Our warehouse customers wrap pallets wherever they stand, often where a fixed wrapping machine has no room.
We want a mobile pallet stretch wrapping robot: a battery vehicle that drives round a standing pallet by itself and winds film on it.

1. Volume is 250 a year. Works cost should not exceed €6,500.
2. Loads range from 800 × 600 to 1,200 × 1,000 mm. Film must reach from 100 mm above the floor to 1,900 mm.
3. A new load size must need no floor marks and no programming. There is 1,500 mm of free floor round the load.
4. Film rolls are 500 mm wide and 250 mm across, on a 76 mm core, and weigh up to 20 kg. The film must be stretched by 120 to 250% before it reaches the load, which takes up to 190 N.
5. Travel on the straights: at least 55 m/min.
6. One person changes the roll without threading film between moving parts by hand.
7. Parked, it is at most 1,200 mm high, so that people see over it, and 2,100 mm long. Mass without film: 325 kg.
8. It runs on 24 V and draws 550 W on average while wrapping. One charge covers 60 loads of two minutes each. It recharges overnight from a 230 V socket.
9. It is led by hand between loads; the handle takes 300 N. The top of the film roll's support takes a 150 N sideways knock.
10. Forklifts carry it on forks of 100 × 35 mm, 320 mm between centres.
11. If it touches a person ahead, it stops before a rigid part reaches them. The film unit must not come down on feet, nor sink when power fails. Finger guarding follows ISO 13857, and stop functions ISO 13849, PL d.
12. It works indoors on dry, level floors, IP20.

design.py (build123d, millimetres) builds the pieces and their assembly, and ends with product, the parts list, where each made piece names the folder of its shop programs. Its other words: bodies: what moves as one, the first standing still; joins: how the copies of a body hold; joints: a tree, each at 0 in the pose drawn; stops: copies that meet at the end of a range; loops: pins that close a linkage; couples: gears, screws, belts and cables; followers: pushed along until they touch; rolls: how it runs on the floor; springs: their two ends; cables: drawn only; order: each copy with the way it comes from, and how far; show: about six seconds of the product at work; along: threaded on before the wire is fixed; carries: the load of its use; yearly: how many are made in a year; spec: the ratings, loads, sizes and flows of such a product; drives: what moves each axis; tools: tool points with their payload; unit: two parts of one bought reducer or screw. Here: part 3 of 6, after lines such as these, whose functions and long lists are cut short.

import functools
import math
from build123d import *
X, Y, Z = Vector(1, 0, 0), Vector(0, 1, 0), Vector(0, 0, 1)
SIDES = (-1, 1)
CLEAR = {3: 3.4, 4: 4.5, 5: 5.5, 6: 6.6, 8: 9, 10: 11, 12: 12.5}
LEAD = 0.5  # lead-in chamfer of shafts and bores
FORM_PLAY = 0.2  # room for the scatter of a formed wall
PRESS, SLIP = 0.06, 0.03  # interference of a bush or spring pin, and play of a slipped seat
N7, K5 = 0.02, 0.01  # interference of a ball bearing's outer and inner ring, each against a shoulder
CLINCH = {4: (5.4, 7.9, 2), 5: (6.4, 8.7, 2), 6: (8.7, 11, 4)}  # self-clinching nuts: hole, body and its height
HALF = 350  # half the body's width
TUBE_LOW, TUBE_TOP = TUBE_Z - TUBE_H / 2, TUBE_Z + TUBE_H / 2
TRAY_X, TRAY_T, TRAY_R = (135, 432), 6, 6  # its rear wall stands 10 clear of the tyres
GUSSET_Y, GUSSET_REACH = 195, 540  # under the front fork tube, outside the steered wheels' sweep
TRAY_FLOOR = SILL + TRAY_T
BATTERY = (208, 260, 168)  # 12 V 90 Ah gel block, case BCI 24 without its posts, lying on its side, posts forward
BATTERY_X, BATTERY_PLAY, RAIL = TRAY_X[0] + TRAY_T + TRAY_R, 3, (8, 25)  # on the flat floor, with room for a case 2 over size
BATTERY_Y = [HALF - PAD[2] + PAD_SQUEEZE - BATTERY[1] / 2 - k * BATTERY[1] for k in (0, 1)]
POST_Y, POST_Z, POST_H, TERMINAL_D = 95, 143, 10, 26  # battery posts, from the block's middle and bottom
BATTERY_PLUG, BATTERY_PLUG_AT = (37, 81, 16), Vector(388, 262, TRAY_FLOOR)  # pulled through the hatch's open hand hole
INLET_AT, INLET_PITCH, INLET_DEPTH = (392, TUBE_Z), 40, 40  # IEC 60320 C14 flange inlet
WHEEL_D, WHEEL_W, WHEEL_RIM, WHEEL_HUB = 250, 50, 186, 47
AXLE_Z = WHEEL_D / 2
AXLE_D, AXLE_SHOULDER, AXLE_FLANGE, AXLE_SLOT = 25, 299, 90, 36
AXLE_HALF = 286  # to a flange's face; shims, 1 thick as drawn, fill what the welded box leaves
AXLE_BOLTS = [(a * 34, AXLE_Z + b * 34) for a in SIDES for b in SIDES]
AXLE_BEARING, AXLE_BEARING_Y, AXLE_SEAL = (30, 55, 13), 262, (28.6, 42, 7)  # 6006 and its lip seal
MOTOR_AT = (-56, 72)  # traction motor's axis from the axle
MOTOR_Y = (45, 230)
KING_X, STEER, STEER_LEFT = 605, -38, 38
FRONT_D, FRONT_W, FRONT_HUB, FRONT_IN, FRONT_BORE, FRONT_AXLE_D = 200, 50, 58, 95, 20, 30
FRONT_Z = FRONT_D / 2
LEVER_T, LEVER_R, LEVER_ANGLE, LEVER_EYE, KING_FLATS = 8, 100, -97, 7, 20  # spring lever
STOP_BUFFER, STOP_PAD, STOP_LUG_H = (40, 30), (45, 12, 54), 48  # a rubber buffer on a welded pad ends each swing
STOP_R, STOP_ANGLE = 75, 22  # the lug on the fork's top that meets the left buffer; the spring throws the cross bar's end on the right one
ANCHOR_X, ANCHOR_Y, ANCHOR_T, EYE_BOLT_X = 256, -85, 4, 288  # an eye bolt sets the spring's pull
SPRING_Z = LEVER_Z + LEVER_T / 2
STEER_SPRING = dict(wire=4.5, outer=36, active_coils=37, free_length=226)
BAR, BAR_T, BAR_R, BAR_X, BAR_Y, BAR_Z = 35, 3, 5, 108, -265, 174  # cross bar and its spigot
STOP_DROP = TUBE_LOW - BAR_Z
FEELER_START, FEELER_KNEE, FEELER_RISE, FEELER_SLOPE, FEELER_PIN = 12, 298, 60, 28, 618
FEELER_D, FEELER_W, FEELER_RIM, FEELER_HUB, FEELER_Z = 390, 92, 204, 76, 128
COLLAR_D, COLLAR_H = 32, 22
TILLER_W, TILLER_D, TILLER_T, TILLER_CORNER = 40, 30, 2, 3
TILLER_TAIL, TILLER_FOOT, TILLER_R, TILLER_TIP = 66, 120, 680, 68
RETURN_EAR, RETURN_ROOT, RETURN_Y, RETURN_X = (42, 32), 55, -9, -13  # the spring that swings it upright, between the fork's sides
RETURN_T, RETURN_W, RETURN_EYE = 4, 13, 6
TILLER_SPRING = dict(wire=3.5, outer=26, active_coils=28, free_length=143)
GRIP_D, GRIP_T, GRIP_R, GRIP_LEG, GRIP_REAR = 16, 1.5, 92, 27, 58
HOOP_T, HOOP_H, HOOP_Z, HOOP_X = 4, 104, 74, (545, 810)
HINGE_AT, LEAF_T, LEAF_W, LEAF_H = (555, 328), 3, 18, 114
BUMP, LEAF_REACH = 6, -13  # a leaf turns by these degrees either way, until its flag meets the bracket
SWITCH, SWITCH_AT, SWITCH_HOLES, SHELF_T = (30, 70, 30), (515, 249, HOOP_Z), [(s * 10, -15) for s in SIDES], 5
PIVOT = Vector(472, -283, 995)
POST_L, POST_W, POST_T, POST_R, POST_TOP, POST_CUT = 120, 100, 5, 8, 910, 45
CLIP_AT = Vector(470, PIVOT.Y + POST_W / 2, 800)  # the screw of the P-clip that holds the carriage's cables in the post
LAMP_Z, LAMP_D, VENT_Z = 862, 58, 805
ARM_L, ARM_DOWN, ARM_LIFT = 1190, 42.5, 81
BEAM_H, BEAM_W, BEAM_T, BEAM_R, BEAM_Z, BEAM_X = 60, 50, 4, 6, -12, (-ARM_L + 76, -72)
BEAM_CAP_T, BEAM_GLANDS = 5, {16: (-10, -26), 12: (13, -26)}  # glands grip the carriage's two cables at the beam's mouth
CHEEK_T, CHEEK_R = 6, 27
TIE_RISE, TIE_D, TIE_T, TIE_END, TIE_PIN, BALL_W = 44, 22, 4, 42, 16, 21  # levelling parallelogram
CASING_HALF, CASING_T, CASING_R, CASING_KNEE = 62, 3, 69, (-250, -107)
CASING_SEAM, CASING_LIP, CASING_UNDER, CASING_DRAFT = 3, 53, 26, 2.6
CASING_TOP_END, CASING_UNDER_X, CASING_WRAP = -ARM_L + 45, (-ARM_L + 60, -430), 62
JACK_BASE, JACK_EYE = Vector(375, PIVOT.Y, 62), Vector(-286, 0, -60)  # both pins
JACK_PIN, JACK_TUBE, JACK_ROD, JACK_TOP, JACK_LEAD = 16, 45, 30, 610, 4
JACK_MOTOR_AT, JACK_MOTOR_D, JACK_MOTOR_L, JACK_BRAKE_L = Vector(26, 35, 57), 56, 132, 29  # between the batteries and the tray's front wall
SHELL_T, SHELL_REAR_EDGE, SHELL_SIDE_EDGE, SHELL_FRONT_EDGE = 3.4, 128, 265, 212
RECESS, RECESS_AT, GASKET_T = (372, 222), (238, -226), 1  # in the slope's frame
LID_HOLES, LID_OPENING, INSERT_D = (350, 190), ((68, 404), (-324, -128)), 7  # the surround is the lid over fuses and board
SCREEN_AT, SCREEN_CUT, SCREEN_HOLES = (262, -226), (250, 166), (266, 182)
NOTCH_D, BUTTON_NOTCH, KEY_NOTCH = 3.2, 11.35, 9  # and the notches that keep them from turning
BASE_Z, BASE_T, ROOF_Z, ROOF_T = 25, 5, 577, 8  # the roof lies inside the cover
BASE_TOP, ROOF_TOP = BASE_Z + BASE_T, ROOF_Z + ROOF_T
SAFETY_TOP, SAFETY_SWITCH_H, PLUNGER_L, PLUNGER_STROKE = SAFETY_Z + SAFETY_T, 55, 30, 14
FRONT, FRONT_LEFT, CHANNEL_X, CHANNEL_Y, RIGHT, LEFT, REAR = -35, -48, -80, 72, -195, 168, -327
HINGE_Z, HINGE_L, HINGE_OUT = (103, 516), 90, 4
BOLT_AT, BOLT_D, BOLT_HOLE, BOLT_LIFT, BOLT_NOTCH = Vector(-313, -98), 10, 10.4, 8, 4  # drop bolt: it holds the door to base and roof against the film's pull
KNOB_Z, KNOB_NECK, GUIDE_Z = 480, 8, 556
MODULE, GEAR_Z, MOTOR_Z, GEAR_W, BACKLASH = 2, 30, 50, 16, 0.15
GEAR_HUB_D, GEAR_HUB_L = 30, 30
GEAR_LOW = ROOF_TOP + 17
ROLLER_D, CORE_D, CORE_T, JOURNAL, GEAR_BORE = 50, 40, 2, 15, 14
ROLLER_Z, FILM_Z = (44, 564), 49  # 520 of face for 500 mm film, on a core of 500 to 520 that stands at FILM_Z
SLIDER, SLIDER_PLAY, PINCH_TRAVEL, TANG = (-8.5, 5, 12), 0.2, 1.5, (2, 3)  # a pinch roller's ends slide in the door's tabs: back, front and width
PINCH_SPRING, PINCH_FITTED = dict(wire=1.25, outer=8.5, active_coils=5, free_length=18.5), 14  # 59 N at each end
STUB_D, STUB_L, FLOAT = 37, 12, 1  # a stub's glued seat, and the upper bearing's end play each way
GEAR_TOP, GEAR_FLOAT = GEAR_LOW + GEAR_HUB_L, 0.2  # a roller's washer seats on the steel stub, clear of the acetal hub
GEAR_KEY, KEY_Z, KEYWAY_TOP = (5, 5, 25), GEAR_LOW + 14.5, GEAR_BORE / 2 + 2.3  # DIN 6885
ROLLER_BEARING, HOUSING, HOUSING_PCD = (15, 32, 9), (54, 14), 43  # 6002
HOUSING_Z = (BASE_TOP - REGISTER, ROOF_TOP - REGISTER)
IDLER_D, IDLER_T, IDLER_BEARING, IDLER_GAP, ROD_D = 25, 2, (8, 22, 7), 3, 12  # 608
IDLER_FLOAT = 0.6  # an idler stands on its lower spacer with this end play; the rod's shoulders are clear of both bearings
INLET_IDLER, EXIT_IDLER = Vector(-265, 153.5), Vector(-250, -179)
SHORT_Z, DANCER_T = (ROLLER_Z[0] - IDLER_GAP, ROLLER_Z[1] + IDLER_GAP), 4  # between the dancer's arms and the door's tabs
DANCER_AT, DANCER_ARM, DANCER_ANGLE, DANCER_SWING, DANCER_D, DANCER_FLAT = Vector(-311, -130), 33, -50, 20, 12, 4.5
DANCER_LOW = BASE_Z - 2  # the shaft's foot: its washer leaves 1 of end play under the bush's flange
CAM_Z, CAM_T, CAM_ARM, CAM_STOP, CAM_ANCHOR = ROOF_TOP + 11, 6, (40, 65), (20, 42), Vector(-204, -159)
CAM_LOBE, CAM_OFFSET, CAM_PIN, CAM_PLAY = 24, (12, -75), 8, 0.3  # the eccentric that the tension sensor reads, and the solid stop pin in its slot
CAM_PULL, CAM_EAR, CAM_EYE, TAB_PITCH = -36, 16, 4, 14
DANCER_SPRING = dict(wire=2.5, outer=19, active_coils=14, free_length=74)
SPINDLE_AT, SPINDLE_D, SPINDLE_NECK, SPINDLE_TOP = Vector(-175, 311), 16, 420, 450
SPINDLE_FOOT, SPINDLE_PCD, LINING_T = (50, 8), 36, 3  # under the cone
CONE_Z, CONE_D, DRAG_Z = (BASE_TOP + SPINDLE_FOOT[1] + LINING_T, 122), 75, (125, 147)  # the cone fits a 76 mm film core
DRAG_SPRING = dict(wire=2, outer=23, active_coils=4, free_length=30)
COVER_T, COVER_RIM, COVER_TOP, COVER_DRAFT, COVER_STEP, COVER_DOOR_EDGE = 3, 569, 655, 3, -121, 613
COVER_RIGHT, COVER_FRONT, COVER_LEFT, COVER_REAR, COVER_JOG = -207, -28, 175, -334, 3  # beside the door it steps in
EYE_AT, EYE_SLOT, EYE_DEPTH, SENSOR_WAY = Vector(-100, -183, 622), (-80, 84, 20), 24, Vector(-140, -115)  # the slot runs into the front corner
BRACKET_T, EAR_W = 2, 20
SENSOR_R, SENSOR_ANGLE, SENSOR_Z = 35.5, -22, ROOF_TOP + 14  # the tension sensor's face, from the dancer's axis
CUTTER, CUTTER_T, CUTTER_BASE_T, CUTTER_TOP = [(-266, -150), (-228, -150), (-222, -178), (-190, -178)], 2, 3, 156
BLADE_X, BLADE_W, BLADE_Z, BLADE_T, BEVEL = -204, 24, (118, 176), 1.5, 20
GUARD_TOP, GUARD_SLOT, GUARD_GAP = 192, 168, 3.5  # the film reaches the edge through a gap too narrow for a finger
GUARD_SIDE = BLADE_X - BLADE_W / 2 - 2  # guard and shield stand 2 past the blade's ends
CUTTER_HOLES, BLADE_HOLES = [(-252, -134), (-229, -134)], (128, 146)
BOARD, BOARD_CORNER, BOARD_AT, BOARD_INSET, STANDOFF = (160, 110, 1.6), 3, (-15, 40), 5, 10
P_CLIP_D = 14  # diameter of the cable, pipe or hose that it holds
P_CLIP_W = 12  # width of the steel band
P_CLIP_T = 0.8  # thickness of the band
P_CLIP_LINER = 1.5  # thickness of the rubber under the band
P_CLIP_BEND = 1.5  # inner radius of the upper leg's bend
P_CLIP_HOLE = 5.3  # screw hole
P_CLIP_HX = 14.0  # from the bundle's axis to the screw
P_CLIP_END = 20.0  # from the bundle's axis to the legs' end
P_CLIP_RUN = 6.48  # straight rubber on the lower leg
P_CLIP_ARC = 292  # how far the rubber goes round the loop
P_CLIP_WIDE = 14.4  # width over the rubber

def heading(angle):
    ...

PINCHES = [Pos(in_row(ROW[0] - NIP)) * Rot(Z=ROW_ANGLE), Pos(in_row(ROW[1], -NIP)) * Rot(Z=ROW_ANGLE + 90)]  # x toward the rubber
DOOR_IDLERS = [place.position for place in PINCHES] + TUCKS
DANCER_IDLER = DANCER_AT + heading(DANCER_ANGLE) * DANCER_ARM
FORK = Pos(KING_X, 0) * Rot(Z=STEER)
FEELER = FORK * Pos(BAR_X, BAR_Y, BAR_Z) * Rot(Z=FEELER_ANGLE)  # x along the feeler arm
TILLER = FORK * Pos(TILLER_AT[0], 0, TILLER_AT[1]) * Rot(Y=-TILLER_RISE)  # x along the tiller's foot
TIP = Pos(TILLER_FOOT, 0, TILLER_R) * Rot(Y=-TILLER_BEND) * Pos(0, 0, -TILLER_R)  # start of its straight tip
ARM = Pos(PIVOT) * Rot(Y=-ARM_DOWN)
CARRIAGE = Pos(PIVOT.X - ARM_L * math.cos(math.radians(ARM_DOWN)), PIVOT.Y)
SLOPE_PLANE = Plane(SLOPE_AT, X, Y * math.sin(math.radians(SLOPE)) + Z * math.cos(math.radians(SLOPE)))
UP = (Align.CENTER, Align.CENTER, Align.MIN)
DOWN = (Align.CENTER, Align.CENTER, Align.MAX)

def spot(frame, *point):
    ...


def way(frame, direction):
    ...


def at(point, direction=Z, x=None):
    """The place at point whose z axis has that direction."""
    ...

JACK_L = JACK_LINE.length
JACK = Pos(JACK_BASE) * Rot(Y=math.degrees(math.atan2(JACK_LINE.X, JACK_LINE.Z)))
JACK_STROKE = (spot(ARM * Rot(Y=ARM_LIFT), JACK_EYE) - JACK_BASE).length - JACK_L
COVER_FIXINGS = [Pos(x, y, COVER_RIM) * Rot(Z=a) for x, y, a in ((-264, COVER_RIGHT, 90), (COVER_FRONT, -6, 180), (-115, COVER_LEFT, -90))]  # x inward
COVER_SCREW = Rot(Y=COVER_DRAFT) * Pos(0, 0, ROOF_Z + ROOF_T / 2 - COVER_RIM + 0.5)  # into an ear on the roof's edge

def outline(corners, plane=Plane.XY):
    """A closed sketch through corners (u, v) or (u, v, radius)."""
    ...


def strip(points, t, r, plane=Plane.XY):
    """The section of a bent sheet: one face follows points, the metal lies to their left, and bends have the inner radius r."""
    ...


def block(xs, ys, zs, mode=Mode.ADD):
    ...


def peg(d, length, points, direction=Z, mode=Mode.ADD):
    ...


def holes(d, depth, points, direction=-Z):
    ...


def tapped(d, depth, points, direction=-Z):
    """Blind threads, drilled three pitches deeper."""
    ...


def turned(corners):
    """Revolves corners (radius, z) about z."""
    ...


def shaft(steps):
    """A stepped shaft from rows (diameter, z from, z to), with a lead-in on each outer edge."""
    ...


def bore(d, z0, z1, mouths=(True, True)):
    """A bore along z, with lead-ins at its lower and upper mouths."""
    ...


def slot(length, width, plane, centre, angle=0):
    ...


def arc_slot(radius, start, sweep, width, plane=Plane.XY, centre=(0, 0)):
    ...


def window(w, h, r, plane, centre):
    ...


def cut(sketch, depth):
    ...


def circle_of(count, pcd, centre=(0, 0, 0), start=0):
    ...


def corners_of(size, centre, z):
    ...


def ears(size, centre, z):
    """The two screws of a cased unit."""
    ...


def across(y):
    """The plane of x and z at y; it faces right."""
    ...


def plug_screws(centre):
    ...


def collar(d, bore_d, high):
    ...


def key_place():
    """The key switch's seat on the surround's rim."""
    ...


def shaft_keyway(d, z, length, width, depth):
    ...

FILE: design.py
def make_upper_stub():
    """The bearing is pressed on its journal, over the gear's smaller seat."""
    top, seat = GEAR_TOP + GEAR_FLOAT, HOUSING_Z[1] + FLOAT
    journal, step = (JOURNAL + K5) / 2, seat + ROLLER_BEARING[2] - 0.2
    with BuildPart() as stub:
        shaft([(STUB_D - 0.1, ROLLER_Z[1] - STUB_L, ROLLER_Z[1]), (20, ROLLER_Z[1], seat), (GEAR_BORE - SLIP, seat, top)])
        turned([(0, seat), (journal, seat), (journal, step - LEAD), ((GEAR_BORE - SLIP) / 2, step), (0, step)])
        shaft_keyway(GEAR_BORE, KEY_Z, GEAR_KEY[2], GEAR_KEY[0], 3)
        tapped(5, 13, [(0, 0, top)])
    return stub.part


def make_bearing_housing():
    depth = ROLLER_BEARING[2] + 2 * FLOAT
    with BuildPart() as housing:
        shaft([(HOUSING[0], 0, HOUSING[1])])
        bore(ROLLER_BEARING[1], 0, depth, (True, False))
        bore(28, depth, HOUSING[1], (False, False))
        holes(5, HOUSING[1], circle_of(3, HOUSING_PCD), Z)  # screwed from below on the base
        holes(CLEAR[5], HOUSING[1], circle_of(3, HOUSING_PCD, start=60), Z)  # and from above on the roof
    return housing.part


@functools.cache
def gear(teeth):
    """Involute spur gear, 20 degrees, with a tooth and the keyway on +x."""
    pitch = MODULE * teeth / 2
    base, root, tip = pitch * math.cos(math.radians(20)), pitch - 1.25 * MODULE, pitch + MODULE
    involute = lambda r: math.tan(math.acos(base / r)) - math.acos(base / r)
    half = lambda r: math.degrees((math.pi * MODULE / 2 - BACKLASH) / (2 * pitch) + involute(pitch) - involute(max(r, base)))
    radii = [root + (tip - root) * k / 5 for k in range(6)]
    with BuildPart() as wheel:
        with BuildSketch():
            with BuildLine():
                for a in (k * 360 / teeth for k in range(teeth)):
                    rise, fall = ([heading(a + s * half(r)) * r for r in radii] for s in SIDES)
                    Spline(rise)
                    Line(rise[-1], fall[-1])
                    Spline(fall)
                    Line(fall[0], heading(a + 360 / teeth - half(root)) * root)
            make_face()
        extrude(amount=GEAR_W)
        Cylinder(GEAR_HUB_D / 2, GEAR_HUB_L, align=UP)
        bore(GEAR_BORE, 0, GEAR_HUB_L)
        block((0, KEYWAY_TOP), (-GEAR_KEY[0] / 2, GEAR_KEY[0] / 2), (0, GEAR_HUB_L), Mode.SUBTRACT)
    return wheel.part


def make_gear_spacer():
    low = HOUSING_Z[1] + FLOAT + ROLLER_BEARING[2]
    with BuildPart() as spacer:
        shaft([(20, low, GEAR_LOW)])
        bore(GEAR_BORE + 0.2, low, GEAR_LOW)
    return spacer.part


def make_roller_gear():
    return gear(GEAR_Z)


def make_motor_gear():
    return gear(MOTOR_Z)


def idler_tube(span):
    length = span - 2 * IDLER_GAP
    with BuildPart() as tube:
        shaft([(IDLER_D, 0, length)])
        holes(IDLER_D - 2 * IDLER_T, length, [(0, 0, 0)], Z)
        bore(IDLER_BEARING[1] - N7, 0, IDLER_BEARING[2], (True, False))
        bore(IDLER_BEARING[1] - N7, length - IDLER_BEARING[2] - IDLER_FLOAT, length, (False, True))
    return tube.part


def idler_rod(span):
    with BuildPart() as rod:
        seat = IDLER_GAP + IDLER_BEARING[2] + 2 * IDLER_FLOAT
        shaft([(IDLER_BEARING[0] - SLIP, 0, seat), (ROD_D, seat, span - seat), (IDLER_BEARING[0] - SLIP, span - seat, span)])
        tapped(5, 14, [(0, 0, 0)], Z)
        tapped(5, 14, [(0, 0, span)])
    return rod.part


def make_long_idler():
    return idler_tube(ROOF_Z - BASE_TOP)


def make_short_idler():
    return idler_tube(SHORT_Z[1] - SHORT_Z[0])


def make_long_rod():
    return idler_rod(ROOF_Z - BASE_TOP)


def make_short_rod():
    return idler_rod(SHORT_Z[1] - SHORT_Z[0])


def make_dancer_shaft():
    low, top = DANCER_LOW, CAM_Z + CAM_T - 0.3
    with BuildPart() as pivot:
        shaft([(DANCER_D - 0.04, low, top)])
        block((DANCER_FLAT, DANCER_D), (-DANCER_D, DANCER_D), (CAM_Z, top), Mode.SUBTRACT)
        tapped(5, 12, [(0, 0, low)], Z)
        tapped(5, 12, [(0, 0, top)])
    return pivot.part


def make_dancer_arm():
    with BuildPart() as arm:
        extrude(slot(DANCER_ARM + 22, 22, Plane.XY, (DANCER_ARM / 2, 0)), DANCER_T)
        holes(DANCER_D + 0.2, DANCER_T, [(0, 0, 0)], Z)
        holes(CLEAR[5], DANCER_T, [(DANCER_ARM, 0, 0)], Z)
    return arm.part


def cam_eye():
    return heading(CAM_ARM[1]) * CAM_ARM[0] + heading(CAM_PULL) * CAM_EAR


def make_dancer_cam():
    """Spring arm, stop slot and an eccentric that nears the tension sensor by 4 mm over the swing."""
    back, short = -11, math.degrees((CAM_PLAY - 0.05) / CAM_STOP[0])
    with BuildPart() as cam:
        with BuildSketch():
            with Locations(heading(CAM_OFFSET[1]) * CAM_OFFSET[0]):
                Circle(CAM_LOBE)
            split(bisect_by=Plane.YZ.offset(back))
            add(outline([(back, -8), (26, -8), (29, 14, 6), (21, 22, 4), (22, 43, 5), (9, 43, 5), (back, 8, 8)]))
        extrude(amount=CAM_T)
        extrude(slot(CAM_EAR + 11, 11, Plane.XY, cam_eye() - heading(CAM_PULL) * CAM_EAR / 2, CAM_PULL), CAM_T)
        with BuildSketch():
            Circle(DANCER_D / 2 + 0.05)
            with Locations((DANCER_FLAT + 0.05, 0)):
                Rectangle(DANCER_D, DANCER_D, align=(Align.MIN, Align.CENTER), mode=Mode.SUBTRACT)
        extrude(amount=CAM_T, mode=Mode.SUBTRACT)
        cut(arc_slot(CAM_STOP[0], CAM_STOP[1] - DANCER_SWING + short, DANCER_SWING - 2 * short, CAM_PIN + 2 * CAM_PLAY), CAM_T)
        holes(CAM_EYE, CAM_T, [cam_eye()], Z)
    return cam.part


def make_spring_tab():
    with BuildPart() as tab:
        extrude(slot(TAB_PITCH + 10, 10, Plane.XY, (TAB_PITCH / 2, 0)), BRACKET_T)
        holes(CLEAR[4], BRACKET_T, [(0, 0, 0)], Z)
        holes(CAM_EYE, BRACKET_T, [(TAB_PITCH, 0, 0)], Z)
    return tab.part


def sensor_bracket(high, aim=0):
    """An upright at the origin with a hole for an M12 sensor, its foot toward +x; one screw has aim of play each way."""
    with BuildPart() as bracket:
        extrude(strip([(0, high + 12), (0, 0), (23 + aim, 0)], BRACKET_T, BRACKET_T, Plane.XZ), 14, both=True)
        holes(CLEAR[12], BRACKET_T, [(0, 0, high)], X)
        holes(CLEAR[4], BRACKET_T, [(16, s * 7, 0) for s in SIDES], Z)
        if aim:
            sweep_by = math.degrees(aim / 14)
            cut(arc_slot(14, 90 - sweep_by, 2 * sweep_by, CLEAR[4], centre=(16, -7)), BRACKET_T)
    return bracket.part


def make_sensor_bracket():
    return sensor_bracket(SENSOR_Z - ROOF_TOP)


def make_photocell_bracket():
    return sensor_bracket(EYE_AT.Z - ROOF_TOP, 2.5)


@functools.cache
def cover_body(wall, past=0):
    """The cover as a solid, less wall, and open below."""
    inset = wall / math.cos(math.radians(COVER_DRAFT)) - past * math.tan(math.radians(COVER_DRAFT))
    plan = outline([(COVER_FRONT, COVER_RIGHT, 26), (COVER_FRONT, COVER_LEFT, 26), (-291, COVER_LEFT, 26), (COVER_REAR, 82, 40),
                    (COVER_REAR, COVER_STEP + 6, 26), (COVER_REAR + COVER_JOG, COVER_STEP - 6, 8), (COVER_REAR + COVER_JOG, COVER_RIGHT, 26)],
                   Plane.XY.offset(COVER_RIM - past))
    with BuildPart() as body:
        extrude(Face(plan.wire().offset_2d(-inset)) if inset else plan, COVER_TOP - COVER_RIM - wall + past, dir=Z, taper=COVER_DRAFT)
        fillet(body.edges().group_by(Axis.Z)[-1], 20 - wall)
    return body.part


def cover_trim():
    """Over the door and its jamb the cover's edge stands higher."""
    return [(-360, COVER_STEP), (-279, COVER_STEP), (-279, 200), (-360, 200)]


def eye_slot():
    return slot(*EYE_SLOT[1:], across(COVER_RIGHT), (EYE_SLOT[0], EYE_AT.Z))


def make_carriage_cover():
    outer, inner = cover_body(0), cover_body(COVER_T, 1)
    with BuildPart() as cover:
        add(outer)
        add(inner, mode=Mode.SUBTRACT)
        extrude(outline(cover_trim()), COVER_DOOR_EDGE, mode=Mode.SUBTRACT)
        cut(eye_slot(), EYE_DEPTH)
        for fixing in COVER_FIXINGS:
            holes(CLEAR[4], 3 * COVER_T, [spot(fixing * COVER_SCREW, -COVER_T, 0)], way(fixing * COVER_SCREW, X))
    return cover.part


def make_cutter_base():
    with BuildPart() as base:
        extrude(outline([(-268, -154, 2), (-232, -154, 2), (-226, -182, 2), (-184, -182, 2), (-222, -125, 3), (-268, -125, 3)], Plane.XY.offset(BASE_TOP)),
                CUTTER_BASE_T)
        holes(CLEAR[5], CUTTER_BASE_T, [(*p, BASE_TOP) for p in CUTTER_HOLES], Z)
    return base.part


def make_cutter_bracket():
    with BuildPart() as bracket:
        extrude(strip(CUTTER, CUTTER_T, CUTTER_T, Plane.XY.offset(BASE_TOP + CUTTER_BASE_T)), GUARD_TOP - BASE_TOP - CUTTER_BASE_T)
        block((CUTTER[0][0], GUARD_SIDE), (RIGHT, 0), (CUTTER_TOP, GUARD_TOP), Mode.SUBTRACT)
        cut(slot(2 * (GUARD_TOP - GUARD_SLOT), GUARD_GAP, across(CUTTER[-1][1]), (BLADE_X, GUARD_TOP), 90), CUTTER_T)
        holes(CLEAR[4], CUTTER_T, [(BLADE_X, CUTTER[-1][1], z) for z in BLADE_HOLES], Y)
    return bracket.part


def make_blade_shield():
    """Covers the blade's back, with the same gap for the film as the guard in front."""
    face = CUTTER[-1][1] + CUTTER_T + BLADE_T
    with BuildPart() as shield:
        block((GUARD_SIDE, CUTTER[-1][0]), (face, face + CUTTER_T), (BLADE_Z[0], GUARD_TOP))
        cut(slot(2 * (GUARD_TOP - GUARD_SLOT), GUARD_GAP, across(face), (BLADE_X, GUARD_TOP), 90), CUTTER_T)
        holes(CLEAR[4], CUTTER_T, [(BLADE_X, face, z) for z in BLADE_HOLES], Y)
    return shield.part


def blade_blank():
    with BuildPart() as blank:
        block((-BLADE_W / 2, BLADE_W / 2), BLADE_Z, (0, BLADE_T))
        holes(CLEAR[4], BLADE_T, [(0, z) for z in BLADE_HOLES], Z)
    return blank.part


def make_blade():
    """Lies flat, y up; its edge lies against the guard, and the film's tail is drawn down across it."""
    blank = blade_blank()
    with BuildPart() as blade:
        add(blank)
        split(bisect_by=Plane((0, BLADE_Z[1], 0), z_dir=Z.rotate(Axis.X, -BEVEL)), keep=Keep.BOTTOM)
    return blade.part


def make_spindle():
    with BuildPart() as spindle:
        shaft([(SPINDLE_D, BASE_TOP, SPINDLE_NECK), (10, SPINDLE_NECK, SPINDLE_TOP + 0.4)])
        tapped(6, 13, [(0, 0, SPINDLE_TOP + 0.4)])
    return spindle.part


def make_spindle_foot():
    with BuildPart() as foot:
        Cylinder(SPINDLE_FOOT[0] / 2, SPINDLE_FOOT[1], align=UP)
        holes(SPINDLE_D + 0.2, SPINDLE_FOOT[1], [(0, 0, 0)], Z)
        holes(6, SPINDLE_FOOT[1], circle_of(3, SPINDLE_PCD, start=90), Z)
    return foot.part


def make_roll_cone():
    low, top = CONE_Z
    with BuildPart() as cone:
        turned([(0, low), (45, low), (45, FILM_Z), (CONE_D / 2, FILM_Z), (CONE_D / 2, 93), (16, top), (0, top)])
        bore(SPINDLE_D + 0.2, low, top)
    return cone.part


def make_drag_lining():
    return washer(SPINDLE_D + 8, SPINDLE_FOOT[0], LINING_T)  # clear of the spindle's weld


def make_roll_cap():
    with BuildPart() as cap:
        turned([(0, SPINDLE_NECK), (37, SPINDLE_NECK), (37, SPINDLE_NECK + 4), (19, SPINDLE_TOP), (0, SPINDLE_TOP)])
        bore(10.2, SPINDLE_NECK, SPINDLE_TOP)
    return cap.part


def make_drag_collar():
    return collar(28, SPINDLE_D + 0.1, 14)


def coil(spring, length):
    return washer(spring["outer"] - 2 * spring["wire"], spring["outer"], length)


def hooks(start, end, eye, spring):
    """The ends of a level spring that is hooked into two eyes."""
    inward = (end - start).normalized() * ((eye - spring["wire"]) / 2 - 0.7)
    return start + inward, end - inward


SPRING_TAB = CARRIAGE * Pos(CAM_ANCHOR + Z * (CAM_Z + (CAM_T - BRACKET_T) / 2)) * Rot(Z=180 + CAM_PULL)
STEER_HOOKS = hooks(spot(FORK * Rot(Z=LEVER_ANGLE), LEVER_R, 0, SPRING_Z), Vector(EYE_BOLT_X, ANCHOR_Y, SPRING_Z), LEVER_EYE, STEER_SPRING)
DANCER_HOOKS = hooks(spot(CARRIAGE, DANCER_AT + cam_eye() + Z * (CAM_Z + CAM_T / 2)), spot(SPRING_TAB, TAB_PITCH, 0, BRACKET_T / 2), CAM_EYE, DANCER_SPRING)
RETURN_AT = spot(TILLER, RETURN_EAR[0], RETURN_Y, RETURN_EAR[1])
TILLER_HOOKS = hooks(RETURN_AT, spot(FORK, RETURN_X, RETURN_Y, RETURN_AT.Z), RETURN_EYE, TILLER_SPRING)
RETURN_EARS = [TILLER * Pos(0, RETURN_Y), FORK * at((RETURN_X, RETURN_Y, RETURN_AT.Z), X, Z) * Pos(-RETURN_EAR[0], 0, -RETURN_EAR[1])]


def hooked(ends, plane=Z):
    """Its hooks lie in the plane of its axis and this direction."""
    return at(ends[0], ends[1] - ends[0], plane)


def make_steering_spring():
    return coil(STEER_SPRING, round((STEER_HOOKS[1] - STEER_HOOKS[0]).length, 1))


def make_dancer_spring():
    return coil(DANCER_SPRING, round((DANCER_HOOKS[1] - DANCER_HOOKS[0]).length, 1))


def make_tiller_spring():
    return coil(TILLER_SPRING, round((TILLER_HOOKS[1] - TILLER_HOOKS[0]).length, 1))


def make_pinch_spring():
    return coil(PINCH_SPRING, PINCH_FITTED)


def make_drag_spring():
    return coil(DRAG_SPRING, DRAG_Z[1] - DRAG_Z[0])


# Standard parts


@functools.cache
def washer(bore_d, d, t):
    with BuildPart() as ring:
        Cylinder(d / 2, t, align=UP)
        Cylinder(bore_d / 2, t, align=UP, mode=Mode.SUBTRACT)
    return ring.part


def hexagon(flats, high, z=0, mode=Mode.ADD):
    with BuildSketch(Plane.XY.offset(z)) as sketch:
        RegularPolygon(flats / 2, 6, major_radius=False)
    extrude(sketch.sketch, high, mode=mode)


FLATS = {3: 5.5, 4: 7, 5: 8, 6: 10, 8: 13, 10: 16, 12: 18, 16: 19, 20: 24, 22: 27}


@functools.cache
def screw(standard, d, length):
    with BuildPart() as part:
        Cylinder(d / 2, length, align=DOWN)
        if standard == "ISO4762":
            Cylinder({3: 5.5, 4: 7, 5: 8.5, 6: 10, 8: 13, 10: 16}[d] / 2, d, align=UP)
            hexagon(0.78 * d, -0.55 * d, d, Mode.SUBTRACT)
        elif standard == "ISO7380":
            r, high = {3: 5.7, 4: 7.6, 5: 9.5, 6: 10.5, 8: 14, 10: 17.5}[d] / 2, 0.55 * d
            with BuildSketch(Plane.XZ):
                with BuildLine():
                    Polyline((0.4 * d, high), (0, high), (0, 0), (r, 0), (r, 0.15 * high))
                    RadiusArc((r, 0.15 * high), (0.4 * d, high), -r)
                make_face()
            revolve(axis=Axis.Z)
            hexagon(0.6 * d, -0.35 * d, high, Mode.SUBTRACT)
        elif standard == "ISO4017":
            hexagon(FLATS[d], {8: 5.3, 10: 6.4, 12: 7.5}[d])
        else:
            if standard == "ISO10642":
                Cone(d / 2, 1.12 * d, 0.62 * d, align=DOWN)
            hexagon(d / 2, -0.4 * d, 0, Mode.SUBTRACT)
    return part.part


def tapping_screw():
    with BuildPart() as part:
        turned([(0, -13), (0.35, -13), (1.75, -10.2), (1.75, 0), (3.3, 0), (3.3, 1.7), (2.25, 2.9), (0, 2.9)])
    return part.part


@functools.cache
def nut(d, high, flats=None):
    with BuildPart() as part:
        hexagon(flats or FLATS[d], high)
        holes(d, high, [(0, 0, 0)], Z)
    return part.part


@functools.cache
def clinch_nut(d):
    shank, body, high = CLINCH[d]
    with BuildPart() as part:
        turned([(d / 2, -0.9), (shank / 2, -0.9), (shank / 2, 0), (body / 2, 0), (body / 2, high), (d / 2, high)])
    return part.part


def threaded_insert():
    """Pressed into the shell from inside, up to its flange; its knurl is drawn plain."""
    knurl = INSERT_D / 2 + 0.05
    with BuildPart() as part:
        turned([(2.5, -3.2), (knurl, -3.2), (knurl, 0), (5.5, 0), (5.5, 1), (2.5, 1)])
    return part.part


def bearing(size, parting):
    """Inner and outer ring."""
    return washer(size[0], parting, size[2]), washer(parting + 0.1, size[1], size[2])

def flanged_bush(bore_d, d, length, flange, wall):
    """Sold oversize for a reamed hole of d."""
    r = (d + PRESS) / 2
    with BuildPart() as bush:
        turned([(bore_d / 2, wall - length), (r, wall - length), (r, 0), (flange / 2, 0), (flange / 2, wall), (bore_d / 2, wall)])
    return bush.part


def parallel_key(width, high, length):
    """Stands along z on the keyway's floor at x = 0."""
    with BuildPart() as key:
        extrude(slot(length, width, Plane.YZ, (0, 0), 90), high)
    return key.part


def clevis_pin():
    grip = BEAM_W + 2 * CHEEK_T + 0.3
    with BuildPart() as pin:
        shaft([(JACK_PIN - 0.05, -grip - 6, 0), (22, 0, 4)])
        with Locations((0, 0, -grip)):
            add(washer(12, 20, 1.35).moved(Pos(0, 0, -1.35)), mode=Mode.SUBTRACT)  # groove for a DIN 6799 size 12 clip
    return pin.part


def e_clip():
    with BuildPart() as clip:
        add(washer(12, 23, 1.3))
        block((0, 15), (-5.2, 5.2), (0, 1.3), Mode.SUBTRACT)
    return clip.part


def dowel(d, length):
    with BuildPart() as pin:
        Cylinder(d / 2, length, align=UP)
    return pin.part


def standoff():
    with BuildPart() as post:
        hexagon(5.5, STANDOFF)
        Cylinder(1.5, 6, align=DOWN)
        holes(3, 6, [(0, 0, STANDOFF)])
    return post.part


def eye_bolt():
    with BuildPart() as bolt:
        peg(18, 9, [(0, -4.5, 0)], Y)
        Cylinder(4, 45, align=DOWN)
        holes(8, 9, [(0, -4.5, 0)], Y)
    return bolt.part


def rod_end_body():
    with BuildPart() as body:
        peg(42, 15, [(0, -7.5, 0)], Y)
        turned([(0, -17), (8.6, -17), (8.6, -23), (TIE_PIN / 2, -26), (TIE_PIN / 2, -66), (0, -66)])
        Sphere(14.32, mode=Mode.SUBTRACT)
    return body.part


def rod_end_ball():
    with BuildPart() as ball:
        Sphere(14.29)
        Box(30, BALL_W, 30, mode=Mode.INTERSECT)
        holes(TIE_PIN, BALL_W, [(0, -BALL_W / 2, 0)], Y)
    return ball.part


# Bought units


def transaxle_housing():
    """Origin on the axle, in the product's directions."""
    end, (mx, mz) = AXLE_HALF, MOTOR_AT
    with BuildPart() as housing:
        peg(168, 2 * MOTOR_Y[0], [(0, -MOTOR_Y[0], 0)], Y)
        peg(104, 2 * MOTOR_Y[0], [(mx, -MOTOR_Y[0], mz)], Y)
        peg(54, 2 * end, [(0, -end, 0)], Y)
        peg(66, 22, [(0, -end + 14, 0), (0, end - 36, 0)], Y)
        for s in SIDES:
            extrude(window(AXLE_FLANGE, AXLE_FLANGE, 10, across(s * (end - 7)), (0, 0)), 7, both=True)
            holes(8, 14, [(x, s * end, z - AXLE_Z) for x, z in AXLE_BOLTS], Y * -s)
            holes(AXLE_BEARING[1] + 0.1, AXLE_BEARING[2] + 0.2, [(0, s * (AXLE_BEARING_Y - 0.1), 0)], Y * s)
            holes(AXLE_SEAL[1], AXLE_SEAL[2] + 2, [(0, s * end, 0)], Y * -s)
        holes(156, 2 * MOTOR_Y[0] - 12, [(0, 6 - MOTOR_Y[0], 0)], Y)
        holes(44, 2 * MOTOR_Y[0] - 6, [(mx, -MOTOR_Y[0], mz)], Y)
        holes(36, 2 * end, [(0, -end, 0)], Y)
    return housing.part


def half_shaft():
    end = AXLE_SHOULDER + WHEEL_HUB - 0.5
    with BuildPart() as axle:
        shaft([(25, 1, 60), (30, 60, AXLE_SHOULDER), (AXLE_D, AXLE_SHOULDER, end)])
        shaft_keyway(AXLE_D, AXLE_SHOULDER + 23, 36, 8, 4)
        tapped(8, 18, [(0, 0, end)])
    return axle.part


def differential():
    """Final wheel and cage, without teeth and planets."""
    r = math.hypot(*MOTOR_AT) - 16.5
    with BuildPart() as cage:
        turned([(12.5, -34), (24, -34), (40, -20), (40, -10), (r, -10), (r, 10), (40, 10), (40, 20), (24, 34), (12.6, 34), (12.6, 0), (12.5, 0)])
    return cage.part


def traction_motor():
    length = MOTOR_Y[1] - MOTOR_Y[0]
    with BuildPart() as motor:
        turned([(6.1, 0), (50, 0), (50, length), (6.1, length), (6.1, length - 12), (32, length - 12), (32, 12), (6.1, 12)])
        block((-14, 14), (46, 58), (length - 44, length - 16))  # terminal box
    return motor.part


def traction_rotor():
    length = MOTOR_Y[1] - MOTOR_Y[0]
    with BuildPart() as rotor:
        shaft([(32, -55, -35), (12, -35, 12.3), (20, 12.3, 24), (62, 24, length - 44), (30, length - 44, length - 12.3), (12, length - 12.3, length + 30)])
    return rotor.part


def traction_brake():
    """Its release lever hangs behind the drive box's hand hole; it is drawn fixed."""
    lever = heading(-23)
    with BuildPart() as brake:
        turned([(6.2, 0), (43, 0), (43, 8), (38, 8), (38, 12), (43.5, 12), (43.5, 36), (6.2, 36)])
        peg(8, 60, [lever * 40 + Z * 20], lever)
        peg(16, 24, [lever * 96 + Z * 20], lever)
    return brake.part


def rear_wheel_centre():
    r, out = WHEEL_RIM / 2, WHEEL_W + 1
    with BuildPart() as centre:
        turned([(AXLE_D / 2, 0), (30, 0), (30, 26, 4), (r - 8, 26, 4), (r - 8, 1), (r, 1), (r, out - 2), (r - 5, out - 2, 2), (r - 14, 37, 8), (30, 37, 5),
                (26, WHEEL_HUB, 2), (AXLE_D / 2, WHEEL_HUB)])
        block((0, AXLE_D / 2 + 3.3), (-4, 4), (0, WHEEL_HUB), Mode.SUBTRACT)  # DIN 6885
    return centre.part


def tread(rim, d, z0, z1):
    with BuildPart() as tyre:
        turned([(rim / 2, z0), (d / 2, z0, 7), (d / 2, z1, 7), (rim / 2, z1)])
    return tyre.part


def front_wheel_centre():
    low, high = (FRONT_HUB - FRONT_W) / 2, (FRONT_HUB + FRONT_W) / 2
    with BuildPart() as centre:
        turned([(FRONT_BORE / 2, 0), (22, 0), (22, 22, 4), (70, 22, 4), (70, low), (76, low), (76, high), (70, high), (70, 36, 4), (22, 36, 4), (22, FRONT_HUB),
                (FRONT_BORE / 2, FRONT_HUB)])
    return centre.part


def feeler_rim():
    r, hub = FEELER_RIM / 2, FEELER_HUB / 2
    half = [(10, hub), (20, hub), (20, 8), (34, 2), (66, 2), (80, 10), (r - 9, 16), (r - 3, 36), (r + 7, 38), (r + 7, 35), (r, 33)]
    with BuildPart() as rim:
        turned(half + [(u, -v) for u, v in half[::-1]])
        peg(8, 34, [(78, 0, 6)], Vector(-0.45, 0, 1))  # valve
    return rim.part


def feeler_tyre():
    r, out, w = FEELER_RIM / 2, FEELER_D / 2, FEELER_W / 2
    with BuildPart() as tyre:
        with BuildSketch(Plane.XZ):
            add(outline([(r, -33), (r + 7, -35), (r + 7, -38), (r + 22, -w, 30), (out, -w, 44), (out, w, 44), (r + 22, w, 30), (r + 7, 38), (r + 7, 35),
                         (r, 33)]))
            with Locations(((r + out) / 2 + 1, 0)):
                Ellipse((out - r) / 2 - 8, w - 7, mode=Mode.SUBTRACT)
            with Locations(*[(out - 44 + 44 * math.cos(math.radians(a)), math.copysign(2, a) + 44 * math.sin(math.radians(a)))
                             for a in (-56, -39, -22, -6, 6, 22, 39, 56)]):
                Circle(1.8, mode=Mode.SUBTRACT)  # ribs of the tread
        revolve(axis=Axis.Z)
        with BuildPart(mode=Mode.PRIVATE) as sipe:
            extrude(arc_slot(45, -50, 100, 4, Plane.XZ, (out - 44, 0)), 0.8, both=True)
        with PolarLocations(0, 36):
            add(sipe.part, mode=Mode.SUBTRACT)  # sipes across the ribs
    return tyre.part


def jack_housing():
    with BuildPart() as housing:
        peg(34, BEAM_W - 1, [(0, 0.5 - BEAM_W / 2, 0)], Y)
        block((-14, 14), (-20, 20), (0, 26))
        turned([(0, 24), (30, 24), (30, 92), (JACK_TUBE / 2, 100), (JACK_TUBE / 2, 386), (24, 386), (24, 392), (JACK_TUBE / 2, 392), (JACK_TUBE / 2, JACK_TOP),
                (0, JACK_TOP)])
        peg(44, 65, [JACK_MOTOR_AT], -Y)  # worm
        revolve(outline([(0, 30), (10.2, 30), (10.2, 46), (21, 46), (21, 68), (10.2, 68), (10.2, 104), (19.2, 104), (19.2, JACK_TOP - 30),
                         (JACK_ROD / 2 + 0.1, JACK_TOP - 30), (JACK_ROD / 2 + 0.1, JACK_TOP), (0, JACK_TOP)], Plane.XZ), Axis.Z, mode=Mode.SUBTRACT)
        holes(JACK_PIN + 0.1, BEAM_W, [(0, -BEAM_W / 2, 0)], Y)
    return housing.part


def jack_motor():
    with BuildPart() as motor:
        shaft([(JACK_MOTOR_D, 0, JACK_MOTOR_L)])
    return motor.part


def jack_brake():
    """On the motor's tail, with a release knob and a hexagon for winding by hand through the battery hatch; both are drawn fixed."""
    with BuildPart() as brake:
        shaft([(JACK_MOTOR_D, 0, JACK_BRAKE_L)])
        hexagon(10, 10, JACK_BRAKE_L)
        peg(10, 12, [(19, 0, JACK_BRAKE_L)])
    return brake.part


def jack_screw():
    with BuildPart() as spindle:
        shaft([(20, 30.2, 46.2), (41, 46.2, 67.8), (20, 67.8, JACK_TOP - 20)])  # Tr 20 x 4 with its worm wheel
    return spindle.part


def jack_rod():
    low = JACK_TOP - 30 - JACK_STROKE - 50
    with BuildPart() as rod:
        turned([(10.1, low), (19, low), (19, low + 50), (JACK_ROD / 2, low + 50), (JACK_ROD / 2, JACK_TOP), (17, JACK_TOP), (17, JACK_L - 44),
                (13, JACK_L - 38), (13, JACK_L - 10), (0, JACK_L - 10),
                (0, JACK_TOP), (11.5, JACK_TOP), (11.5, low + 50), (10.1, low + 50)])
        peg(32, BEAM_W - 1, [(0, 0.5 - BEAM_W / 2, JACK_L)], Y)
        peg(14, 44, [(0, -22, JACK_L - 60)], Y)  # bolt of the eye
        holes(JACK_PIN + 0.1, BEAM_W, [(0, -BEAM_W / 2, JACK_L)], Y)
    return rod.part


def gearmotor_case(d, pcd, pilot, length):
    """Its face is at z = 0, the motor hangs below."""
    with BuildPart() as case:
        shaft([(44, -length, 22 - length), (d - 2, 22 - length, -d), (d, -d, 0), (pilot, 0, 3)])
        holes(20.2, 33, [(0, 0, 3)])
        holes(5, 12, circle_of(4, pcd, start=45))
    return case.part


def gearmotor_shaft():
    seat, end = GEAR_LOW - ROOF_Z, GEAR_TOP - ROOF_Z - 0.3
    with BuildPart() as output:
        shaft([(20, -30, seat), (GEAR_BORE, seat, end)])
        shaft_keyway(GEAR_BORE, KEY_Z - ROOF_Z, GEAR_KEY[2], GEAR_KEY[0], 3)
        tapped(5, 13, [(0, 0, end)])
    return output.part


def battery():
    """With a grip let into each end."""
    with BuildPart() as cells:
        Box(*BATTERY, align=(Align.MIN, Align.CENTER, Align.MIN))
        fillet(cells.edges(), 3)
        for s in SIDES:
            end = s * BATTERY[1] / 2
            block((30, 100), (end - s * 26, end), (40, 128), Mode.SUBTRACT)
            block((58, 72), (end - s * 8, end), (40, 128))
        peg(16, POST_H, [(BATTERY[0], s * POST_Y, POST_Z) for s in SIDES], X)
        holes(8, 14, [(BATTERY[0] + POST_H, s * POST_Y, POST_Z) for s in SIDES], -X)
    return cells.part


@functools.cache
def post_terminal(high):
    """An insulated terminal, or a fuse in its holder, that screws into a battery post and shrouds it."""
    r = TERMINAL_D / 2
    with BuildPart() as shroud:
        turned([(0, -12), (4, -12), (4, 0), (9, 0), (9, 1 - POST_H), (r, 1 - POST_H), (r, high, 3), (0, high)])
    return shroud.part


@functools.cache
def cased_unit(size, fins=0, terminals=0):
    """A boxed unit on a base with two screw ears, its terminals in a row on top."""
    length, width, high = size
    with BuildPart() as unit:
        extrude(window(length, width, 3, Plane.XY, (0, 0)), high)
        extrude(window(length + 28, min(width, 24), 4, Plane.XY, (0, 0)), 3)
        holes(CLEAR[4], 3, ears(size, (0, 0), 3))
        for k in range(fins):
            block((8 - length / 2, length / 2 - 30), ((k - fins / 2) * 10 + 2, (k - fins / 2) * 10 + 8), (high - 8, high), Mode.SUBTRACT)
        peg(7, 5, [terminal(size, terminals, k) - Z * 5 for k in range(terminals)])
    return unit.part


def terminal(size, count, k):
    if count == 2:
        return Vector((k - 0.5) * size[0] / 2, 0, size[2] + 5)
    return Vector(size[0] / 2 - 14, (k - (count - 1) / 2) * (size[1] - 16) / (count - 1), size[2] + 5)


@functools.cache
def panel_device(thread, depth, head):
    """A button, switch or fitting with a threaded neck behind z = 0 and a head of corners (radius, z)."""
    with BuildPart() as device:
        turned([(0, -depth), (thread / 2, -depth), (thread / 2, 0), *head, (0, head[-1][1])])
    return device.part


def notched_device(thread, depth, head, notch):
    """With the lug that enters the panel's notch, toward +x."""
    with BuildPart() as device:
        add(panel_device(thread, depth, head))
        peg(NOTCH_D - 0.3, 3, [(notch, 0, 0)], -Z)
    return device.part


def key_switch():
    with BuildPart() as switch:
        add(notched_device(16, 18, ((11, 0), (11, 2), (8, 5)), KEY_NOTCH))
        extrude(slot(24, 18, Plane.XZ, (0, 14), 90), 1, both=True)  # its key
    return switch.part


def door_knob():
    """Screws into the bolt at z = 0; its flat head lies on the door, under the cover's overhang."""
    with BuildPart() as knob:
        turned([(0, -9), (2.5, -9), (2.5, 0), (KNOB_NECK / 2, 0), (KNOB_NECK / 2, 10), (8, 10), (8, 14, 1.5), (0, 14)])
    return knob.part


def plate_switch():
    """Its neck screws into the base."""
    with BuildPart() as switch:
        deep = SAFETY_TOP + PLUNGER_L + PLUNGER_STROKE - BASE_TOP
        turned([(3.1, -BASE_T), (6, -BASE_T), (6, 0), (12, 0), (12, SAFETY_SWITCH_H, 2), (0, SAFETY_SWITCH_H), (0, deep), (3.1, deep)])
    return switch.part


def lamp_dome():
    with BuildPart() as lens:
        turned([(0, 8), (LAMP_D / 2 - 1, 8), (LAMP_D / 2 - 2, 52, 26), (0, 52)])
    return lens.part


def conduit_fitting():
    with BuildPart() as fitting:
        turned([(7.5, -10), (10, -10), (10, 0), (14, 0), (14, 18), (11.2, 18), (11.2, 2), (7.5, 2)])
    return fitting.part


def cable_gland(d=12, flats=15, way_d=5.2):
    r = d / 2
    with BuildPart() as gland:
        turned([(0, -8), (r, -8), (r, 5.5), (r + 2.3, 5.5), (r + 2.3, 17), (r, 22), (0, 22)])
        hexagon(flats, 3.5)
        holes(way_d, 30, [(0, 0, 22)])
    return gland.part


def make_p_clip_band():
    r, b = P_CLIP_D / 2 + P_CLIP_LINER + P_CLIP_T / 2, P_CLIP_BEND + P_CLIP_T / 2  # to the middle of the band: the loop, the upper leg's bend
    zl, zu = r + P_CLIP_T / 2, 1.5 * P_CLIP_T + 0.2
    fall = math.asin((zl - zu - b) / (r + b))
    xb = (r + b) * math.cos(fall)
    deg = math.degrees(fall)
    with BuildPart() as band:
        with BuildLine(Plane.XZ) as path:
            Line((P_CLIP_END, P_CLIP_T / 2), (0, P_CLIP_T / 2))
            CenterArc((0, zl), r, -90, -270 - deg)
            CenterArc((xb, zu + b), b, 180 - deg, 90 + deg)
            Line((xb, zu), (P_CLIP_END, zu))
        with BuildSketch(Plane(origin=(P_CLIP_END, 0, P_CLIP_T / 2), x_dir=(0, 1, 0), z_dir=(-1, 0, 0))):
            Rectangle(P_CLIP_W, P_CLIP_T)
        sweep(path=path.line)
        with Locations((P_CLIP_HX, 0)):
            Cylinder(P_CLIP_HOLE / 2, 10, mode=Mode.SUBTRACT)
        fillet(band.edges().filter_by(Axis.Z).group_by(Axis.X)[-1], 0.4 * P_CLIP_W)  # the legs' rounded ends
    return band.part


def make_p_clip_liner():
    r = P_CLIP_D / 2 + P_CLIP_LINER  # the band's inside
    zl = r + P_CLIP_T
    with BuildPart() as liner:
        with BuildSketch(Plane.YZ) as channel:  # a channel that grips the band's edges
            with Locations((0, (P_CLIP_T + P_CLIP_LINER - 0.8) / 2)):
                Rectangle(P_CLIP_WIDE, P_CLIP_T + P_CLIP_LINER + 0.8)
            with Locations((0, P_CLIP_T / 2)):
                Rectangle(P_CLIP_W + 0.1, P_CLIP_T + 0.1, mode=Mode.SUBTRACT)
            with Locations((0, -0.5)):
                Rectangle(P_CLIP_W - 4, 1.2, mode=Mode.SUBTRACT)
        extrude(amount=P_CLIP_RUN)
        revolve(channel.sketch, axis=Axis((0, 0, zl), (0, 1, 0)), revolution_arc=P_CLIP_ARC)
        split(bisect_by=Plane.XY)  # the screw presses the lips flat on the face below
    return liner.part


def weld_stud():
    with BuildPart() as stud:
        turned([(0, 0), (5, 0), (5, 1), (3, 1), (3, 13), (0, 13)])
    return stud.part


def ring_lug():
    with BuildPart() as ring:
        add(washer(6.4, 12, 1))
        block((5, 12), (-2.5, 2.5), (0, 1))
        peg(5, 10, [(10, 0, 2.5)], X)
    return ring.part


def grommet():
    with BuildPart() as ring:
        turned([(3.5, -TILLER_T - 2), (6, -TILLER_T - 2), (7, -TILLER_T), (5, -TILLER_T), (5, 0), (7, 0), (6, 2), (3.5, 2)])
    return ring.part


def battery_plug():
    """Both halves, mated; the inner one is screwed down."""
    with BuildPart() as plug:
        extrude(window(*BATTERY_PLUG[:2], 3, Plane.XY, (0, 0)), BATTERY_PLUG[2])
        holes(CLEAR[3], BATTERY_PLUG[2], plug_screws(Vector()), Z)
    return plug.part


def barrel_sensor(length):
    with BuildPart() as sensor:
        Cylinder(6, length, align=DOWN)
    return sensor.part


def touch_panel():
    with BuildPart() as panel:
        extrude(window(SCREEN_HOLES[0] + 14, SCREEN_HOLES[1] + 14, 8, Plane.XY, (0, 0)), 9)
        extrude(window(SCREEN_CUT[0] - 1, SCREEN_CUT[1] - 1, 6, Plane.XY, (0, 0)), -38)
        block((-120, 120), (-75, 75), (8, 9), Mode.SUBTRACT)
        holes(4, 7, corners_of(SCREEN_HOLES, (0, 0), 0), Z)
    return panel.part


def plain(length, width, high):
    with BuildPart() as part:
        Box(length, width, high, align=UP)
    return part.part


def mains_inlet():
    with BuildPart() as inlet:
        extrude(window(50, 22, 8, Plane.XY, (0, 0)), 3)
        extrude(window(27, 19.4, 2, Plane.XY, (0, 0)), -INLET_DEPTH)  # with the boot over its terminals
        block((-12, 12), (-8, 8), (-14, 3), Mode.SUBTRACT)
        peg(3, 12, [(-7, -2, -14), (0, 2, -14), (7, -2, -14)])
        holes(CLEAR[3], 3, [(s * INLET_PITCH / 2, 0, 3) for s in SIDES])
    return inlet.part


def limit_switch():
    with BuildPart() as switch:
        Box(*SWITCH)
        peg(16, 16, [(0, SWITCH[1] / 2, 0)], Y)
        holes(8.2, 24, [(0, SWITCH[1] / 2 + 16, 0)], -Y)
        holes(CLEAR[4], SWITCH[2], [(*p, SWITCH[2] / 2) for p in SWITCH_HOLES])
    return switch.part


def hinge_leaf(side):
    """The pin is on z, 4 off the face that it is screwed to; side 1 is the fixed leaf, which has the pin."""
    knuckles = [(-HINGE_L / 2, -15.2), (15.2, HINGE_L / 2)] if side > 0 else [(-15, 15)]
    with BuildPart() as leaf:
        block((side * 4.5, side * 16), (-4, -2), (-HINGE_L / 2, HINGE_L / 2))
        for z0, z1 in knuckles:
            peg(8, z1 - z0, [(0, 0, z0)])
            block((0, side * 5), (-4, -2), (z0, z1))
        peg(4 if side > 0 else 4.1, HINGE_L, [(0, 0, -HINGE_L / 2)], Z, Mode.ADD if side > 0 else Mode.SUBTRACT)
        holes(CLEAR[4], 2, [(side * 10, -4, s * 30) for s in SIDES], Y)
    return leaf.part


def door_switch(width=28, high=14):
    """The door's switch: its face is at x = 0, with a foot behind."""
    with BuildPart() as unit:
        block((0, 12), (-width / 2, width / 2), (0, high))
        block((12, 24), (-width / 2, width / 2), (0, 3))
        holes(CLEAR[4], 3, [(18, s * (width / 2 - 7), 3) for s in SIDES])
    return unit.part


def buffer(d, high, edge):
    with BuildPart() as rubber:
        turned([(0, -20), (4, -20), (4, 0), (d / 2, 0), (d / 2, high, edge), (0, high)])
    return rubber.part


def edge_trim():
    """U-section rubber on the right casing's seam."""
    lean = math.tan(math.radians(CASING_DRAFT))
    r = lambda y: CASING_R + (CASING_HALF - y) * lean
    deep, seam = CASING_SEAM + 10, CASING_SEAM
    section = [(-deep, r(deep)), (-seam, r(seam)), (-seam, r(seam) - CASING_T), (-deep, r(deep) - CASING_T), (-deep, r(deep) - CASING_T - 1.2),
               (-0.8, r(seam) - CASING_T - 1.2), (-0.8, r(seam) + 4, 2), (-deep, r(seam) + 3, 2)]
    with BuildPart() as trim:
        extrude(outline(section, Plane.YZ), CASING_TOP_END)
        revolve(outline(section, Plane.YZ), Axis.Y, CASING_WRAP)
    return trim.part


# Places of pieces that are not built where they stand

AXLE = Pos(0, 0, AXLE_Z)
HUBS = [AXLE * at((0, 0, 0), Y * s, Z) for s in SIDES]  # z along each half shaft
TRACTION = AXLE * at((MOTOR_AT[0], -MOTOR_Y[0], MOTOR_AT[1]), -Y, -Z)
KING = Pos(KING_X, 0)
LEVER = FORK * Rot(Z=LEVER_ANGLE)
STOP_BACK = BAR_X - BAR / 2 - STOP_BUFFER[1] - STOP_PAD[1]  # the right pad's rear corner lies on the gusset
STOP_Y = -(GUSSET_Y + TRAY_T / 2 + STOP_BACK * heading(STEER).Y) / heading(STEER).X - STOP_PAD[0] / 2
STOP_SEATS = [FORK * at((STOP_BACK + STOP_PAD[1], STOP_Y, BAR_Z), X, Z),
              KING * Rot(Z=STEER_LEFT + STOP_ANGLE) * at((STOP_R, STOP_BUFFER[1], TUBE_TOP - STOP_DROP), -Y, Z)]
FRONT_HUBS = [FORK * at((0, 0, FRONT_Z), Y * s, Z) for s in SIDES]
FEELER_AXIS = FEELER * Pos(FEELER_PIN, 0, -BAR_Z)
COLLARS = [FEELER_AXIS * Pos(0, 0, z) for z in (FEELER_Z - FEELER_HUB / 2 - 0.3 - COLLAR_H, FEELER_Z + FEELER_HUB / 2)]
POD_FRAME = TILLER * TIP * Rot(X=180)
GRIP_TILT = math.degrees(math.asin((2 * GRIP_R - GRIP_REAR) ** 2 / (4 * TILLER_R * GRIP_R)))
BUMPER_HINGES = [Pos(HINGE_AT[0], s * HINGE_AT[1], HOOP_Z) * Rot(X=90 - 90 * s) for s in SIDES]  # y outward
SWITCHES = [Pos(SWITCH_AT[0], s * SWITCH_AT[1], SWITCH_AT[2]) * Rot(Z=90 - 90 * s) for s in SIDES]  # y outward
PLUNGER_TIP = HINGE_AT[1] + LEAF_REACH - LEAF_T - SWITCH_AT[1]
TAIL = ARM * Pos(-ARM_L, 0)
PIVOTS = (PIVOT, TAIL.position)
PIVOT_PINS = [ARM * at((0, 0, 0), Y, X), TAIL * at((0, 0, 0), Y, -Z)]  # x toward the set screw
TIE_ENDS = [p + Z * TIE_RISE for p in PIVOTS]
ARM_X = way(ARM, X)
GLAND_SEATS = {d: ARM * at((BEAM_X[1] + BEAM_CAP_T, *centre), X, Z) for d, centre in BEAM_GLANDS.items()}
CLIP_SEAT = at(CLIP_AT - Y * POST_T + X * P_CLIP_HX, -Y, -X)
CLIP_LEGS = 2 * P_CLIP_T + 0.2
CHEEK_Y = (BEAM_W + CHEEK_T) / 2
JACK_PINS = [at(p + side * (CHEEK_Y + CHEEK_T / 2), side, -X) for p, side in ((JACK_BASE, Y), (spot(ARM, JACK_EYE), -Y))]
JACK_MOTOR = JACK * at(JACK_MOTOR_AT, Y, -Z)  # x down the jack
PANEL = SLOPE_PLANE.location
SURROUND = PANEL * Pos(0, 0, GASKET_T)
KEY_SEAT = SURROUND * PANEL.inverse() * key_place()
FASCIA = SURROUND * Pos(0, 0, SHELL_T + FORM_PLAY)  # screws and nuts draw this play shut
INLET = at((INLET_AT[0], HALF, INLET_AT[1]), Y, X)
POSTS = [Vector(BATTERY_X + BATTERY[0] + POST_H, y + s * POST_Y, TRAY_FLOOR + POST_Z) for y in BATTERY_Y for s in (1, -1)]  # from plus to minus
IDLERS = [(INLET_IDLER, BASE_TOP, ROOF_Z), (EXIT_IDLER, BASE_TOP, ROOF_Z), *[(p, *SHORT_Z) for p in (*DOOR_IDLERS, DANCER_IDLER)]]
TAB_Z = (SHORT_Z[0] - DANCER_T, SHORT_Z[1])
SLIDERS = [CARRIAGE * place * Pos(0, 0, z) for place in PINCHES for z in TAB_Z]
PINCH_SEATS = [place * at((SLIDER[0], 0, DANCER_T / 2), -X) for place in SLIDERS]
BOLT = CARRIAGE * Pos(BOLT_AT)
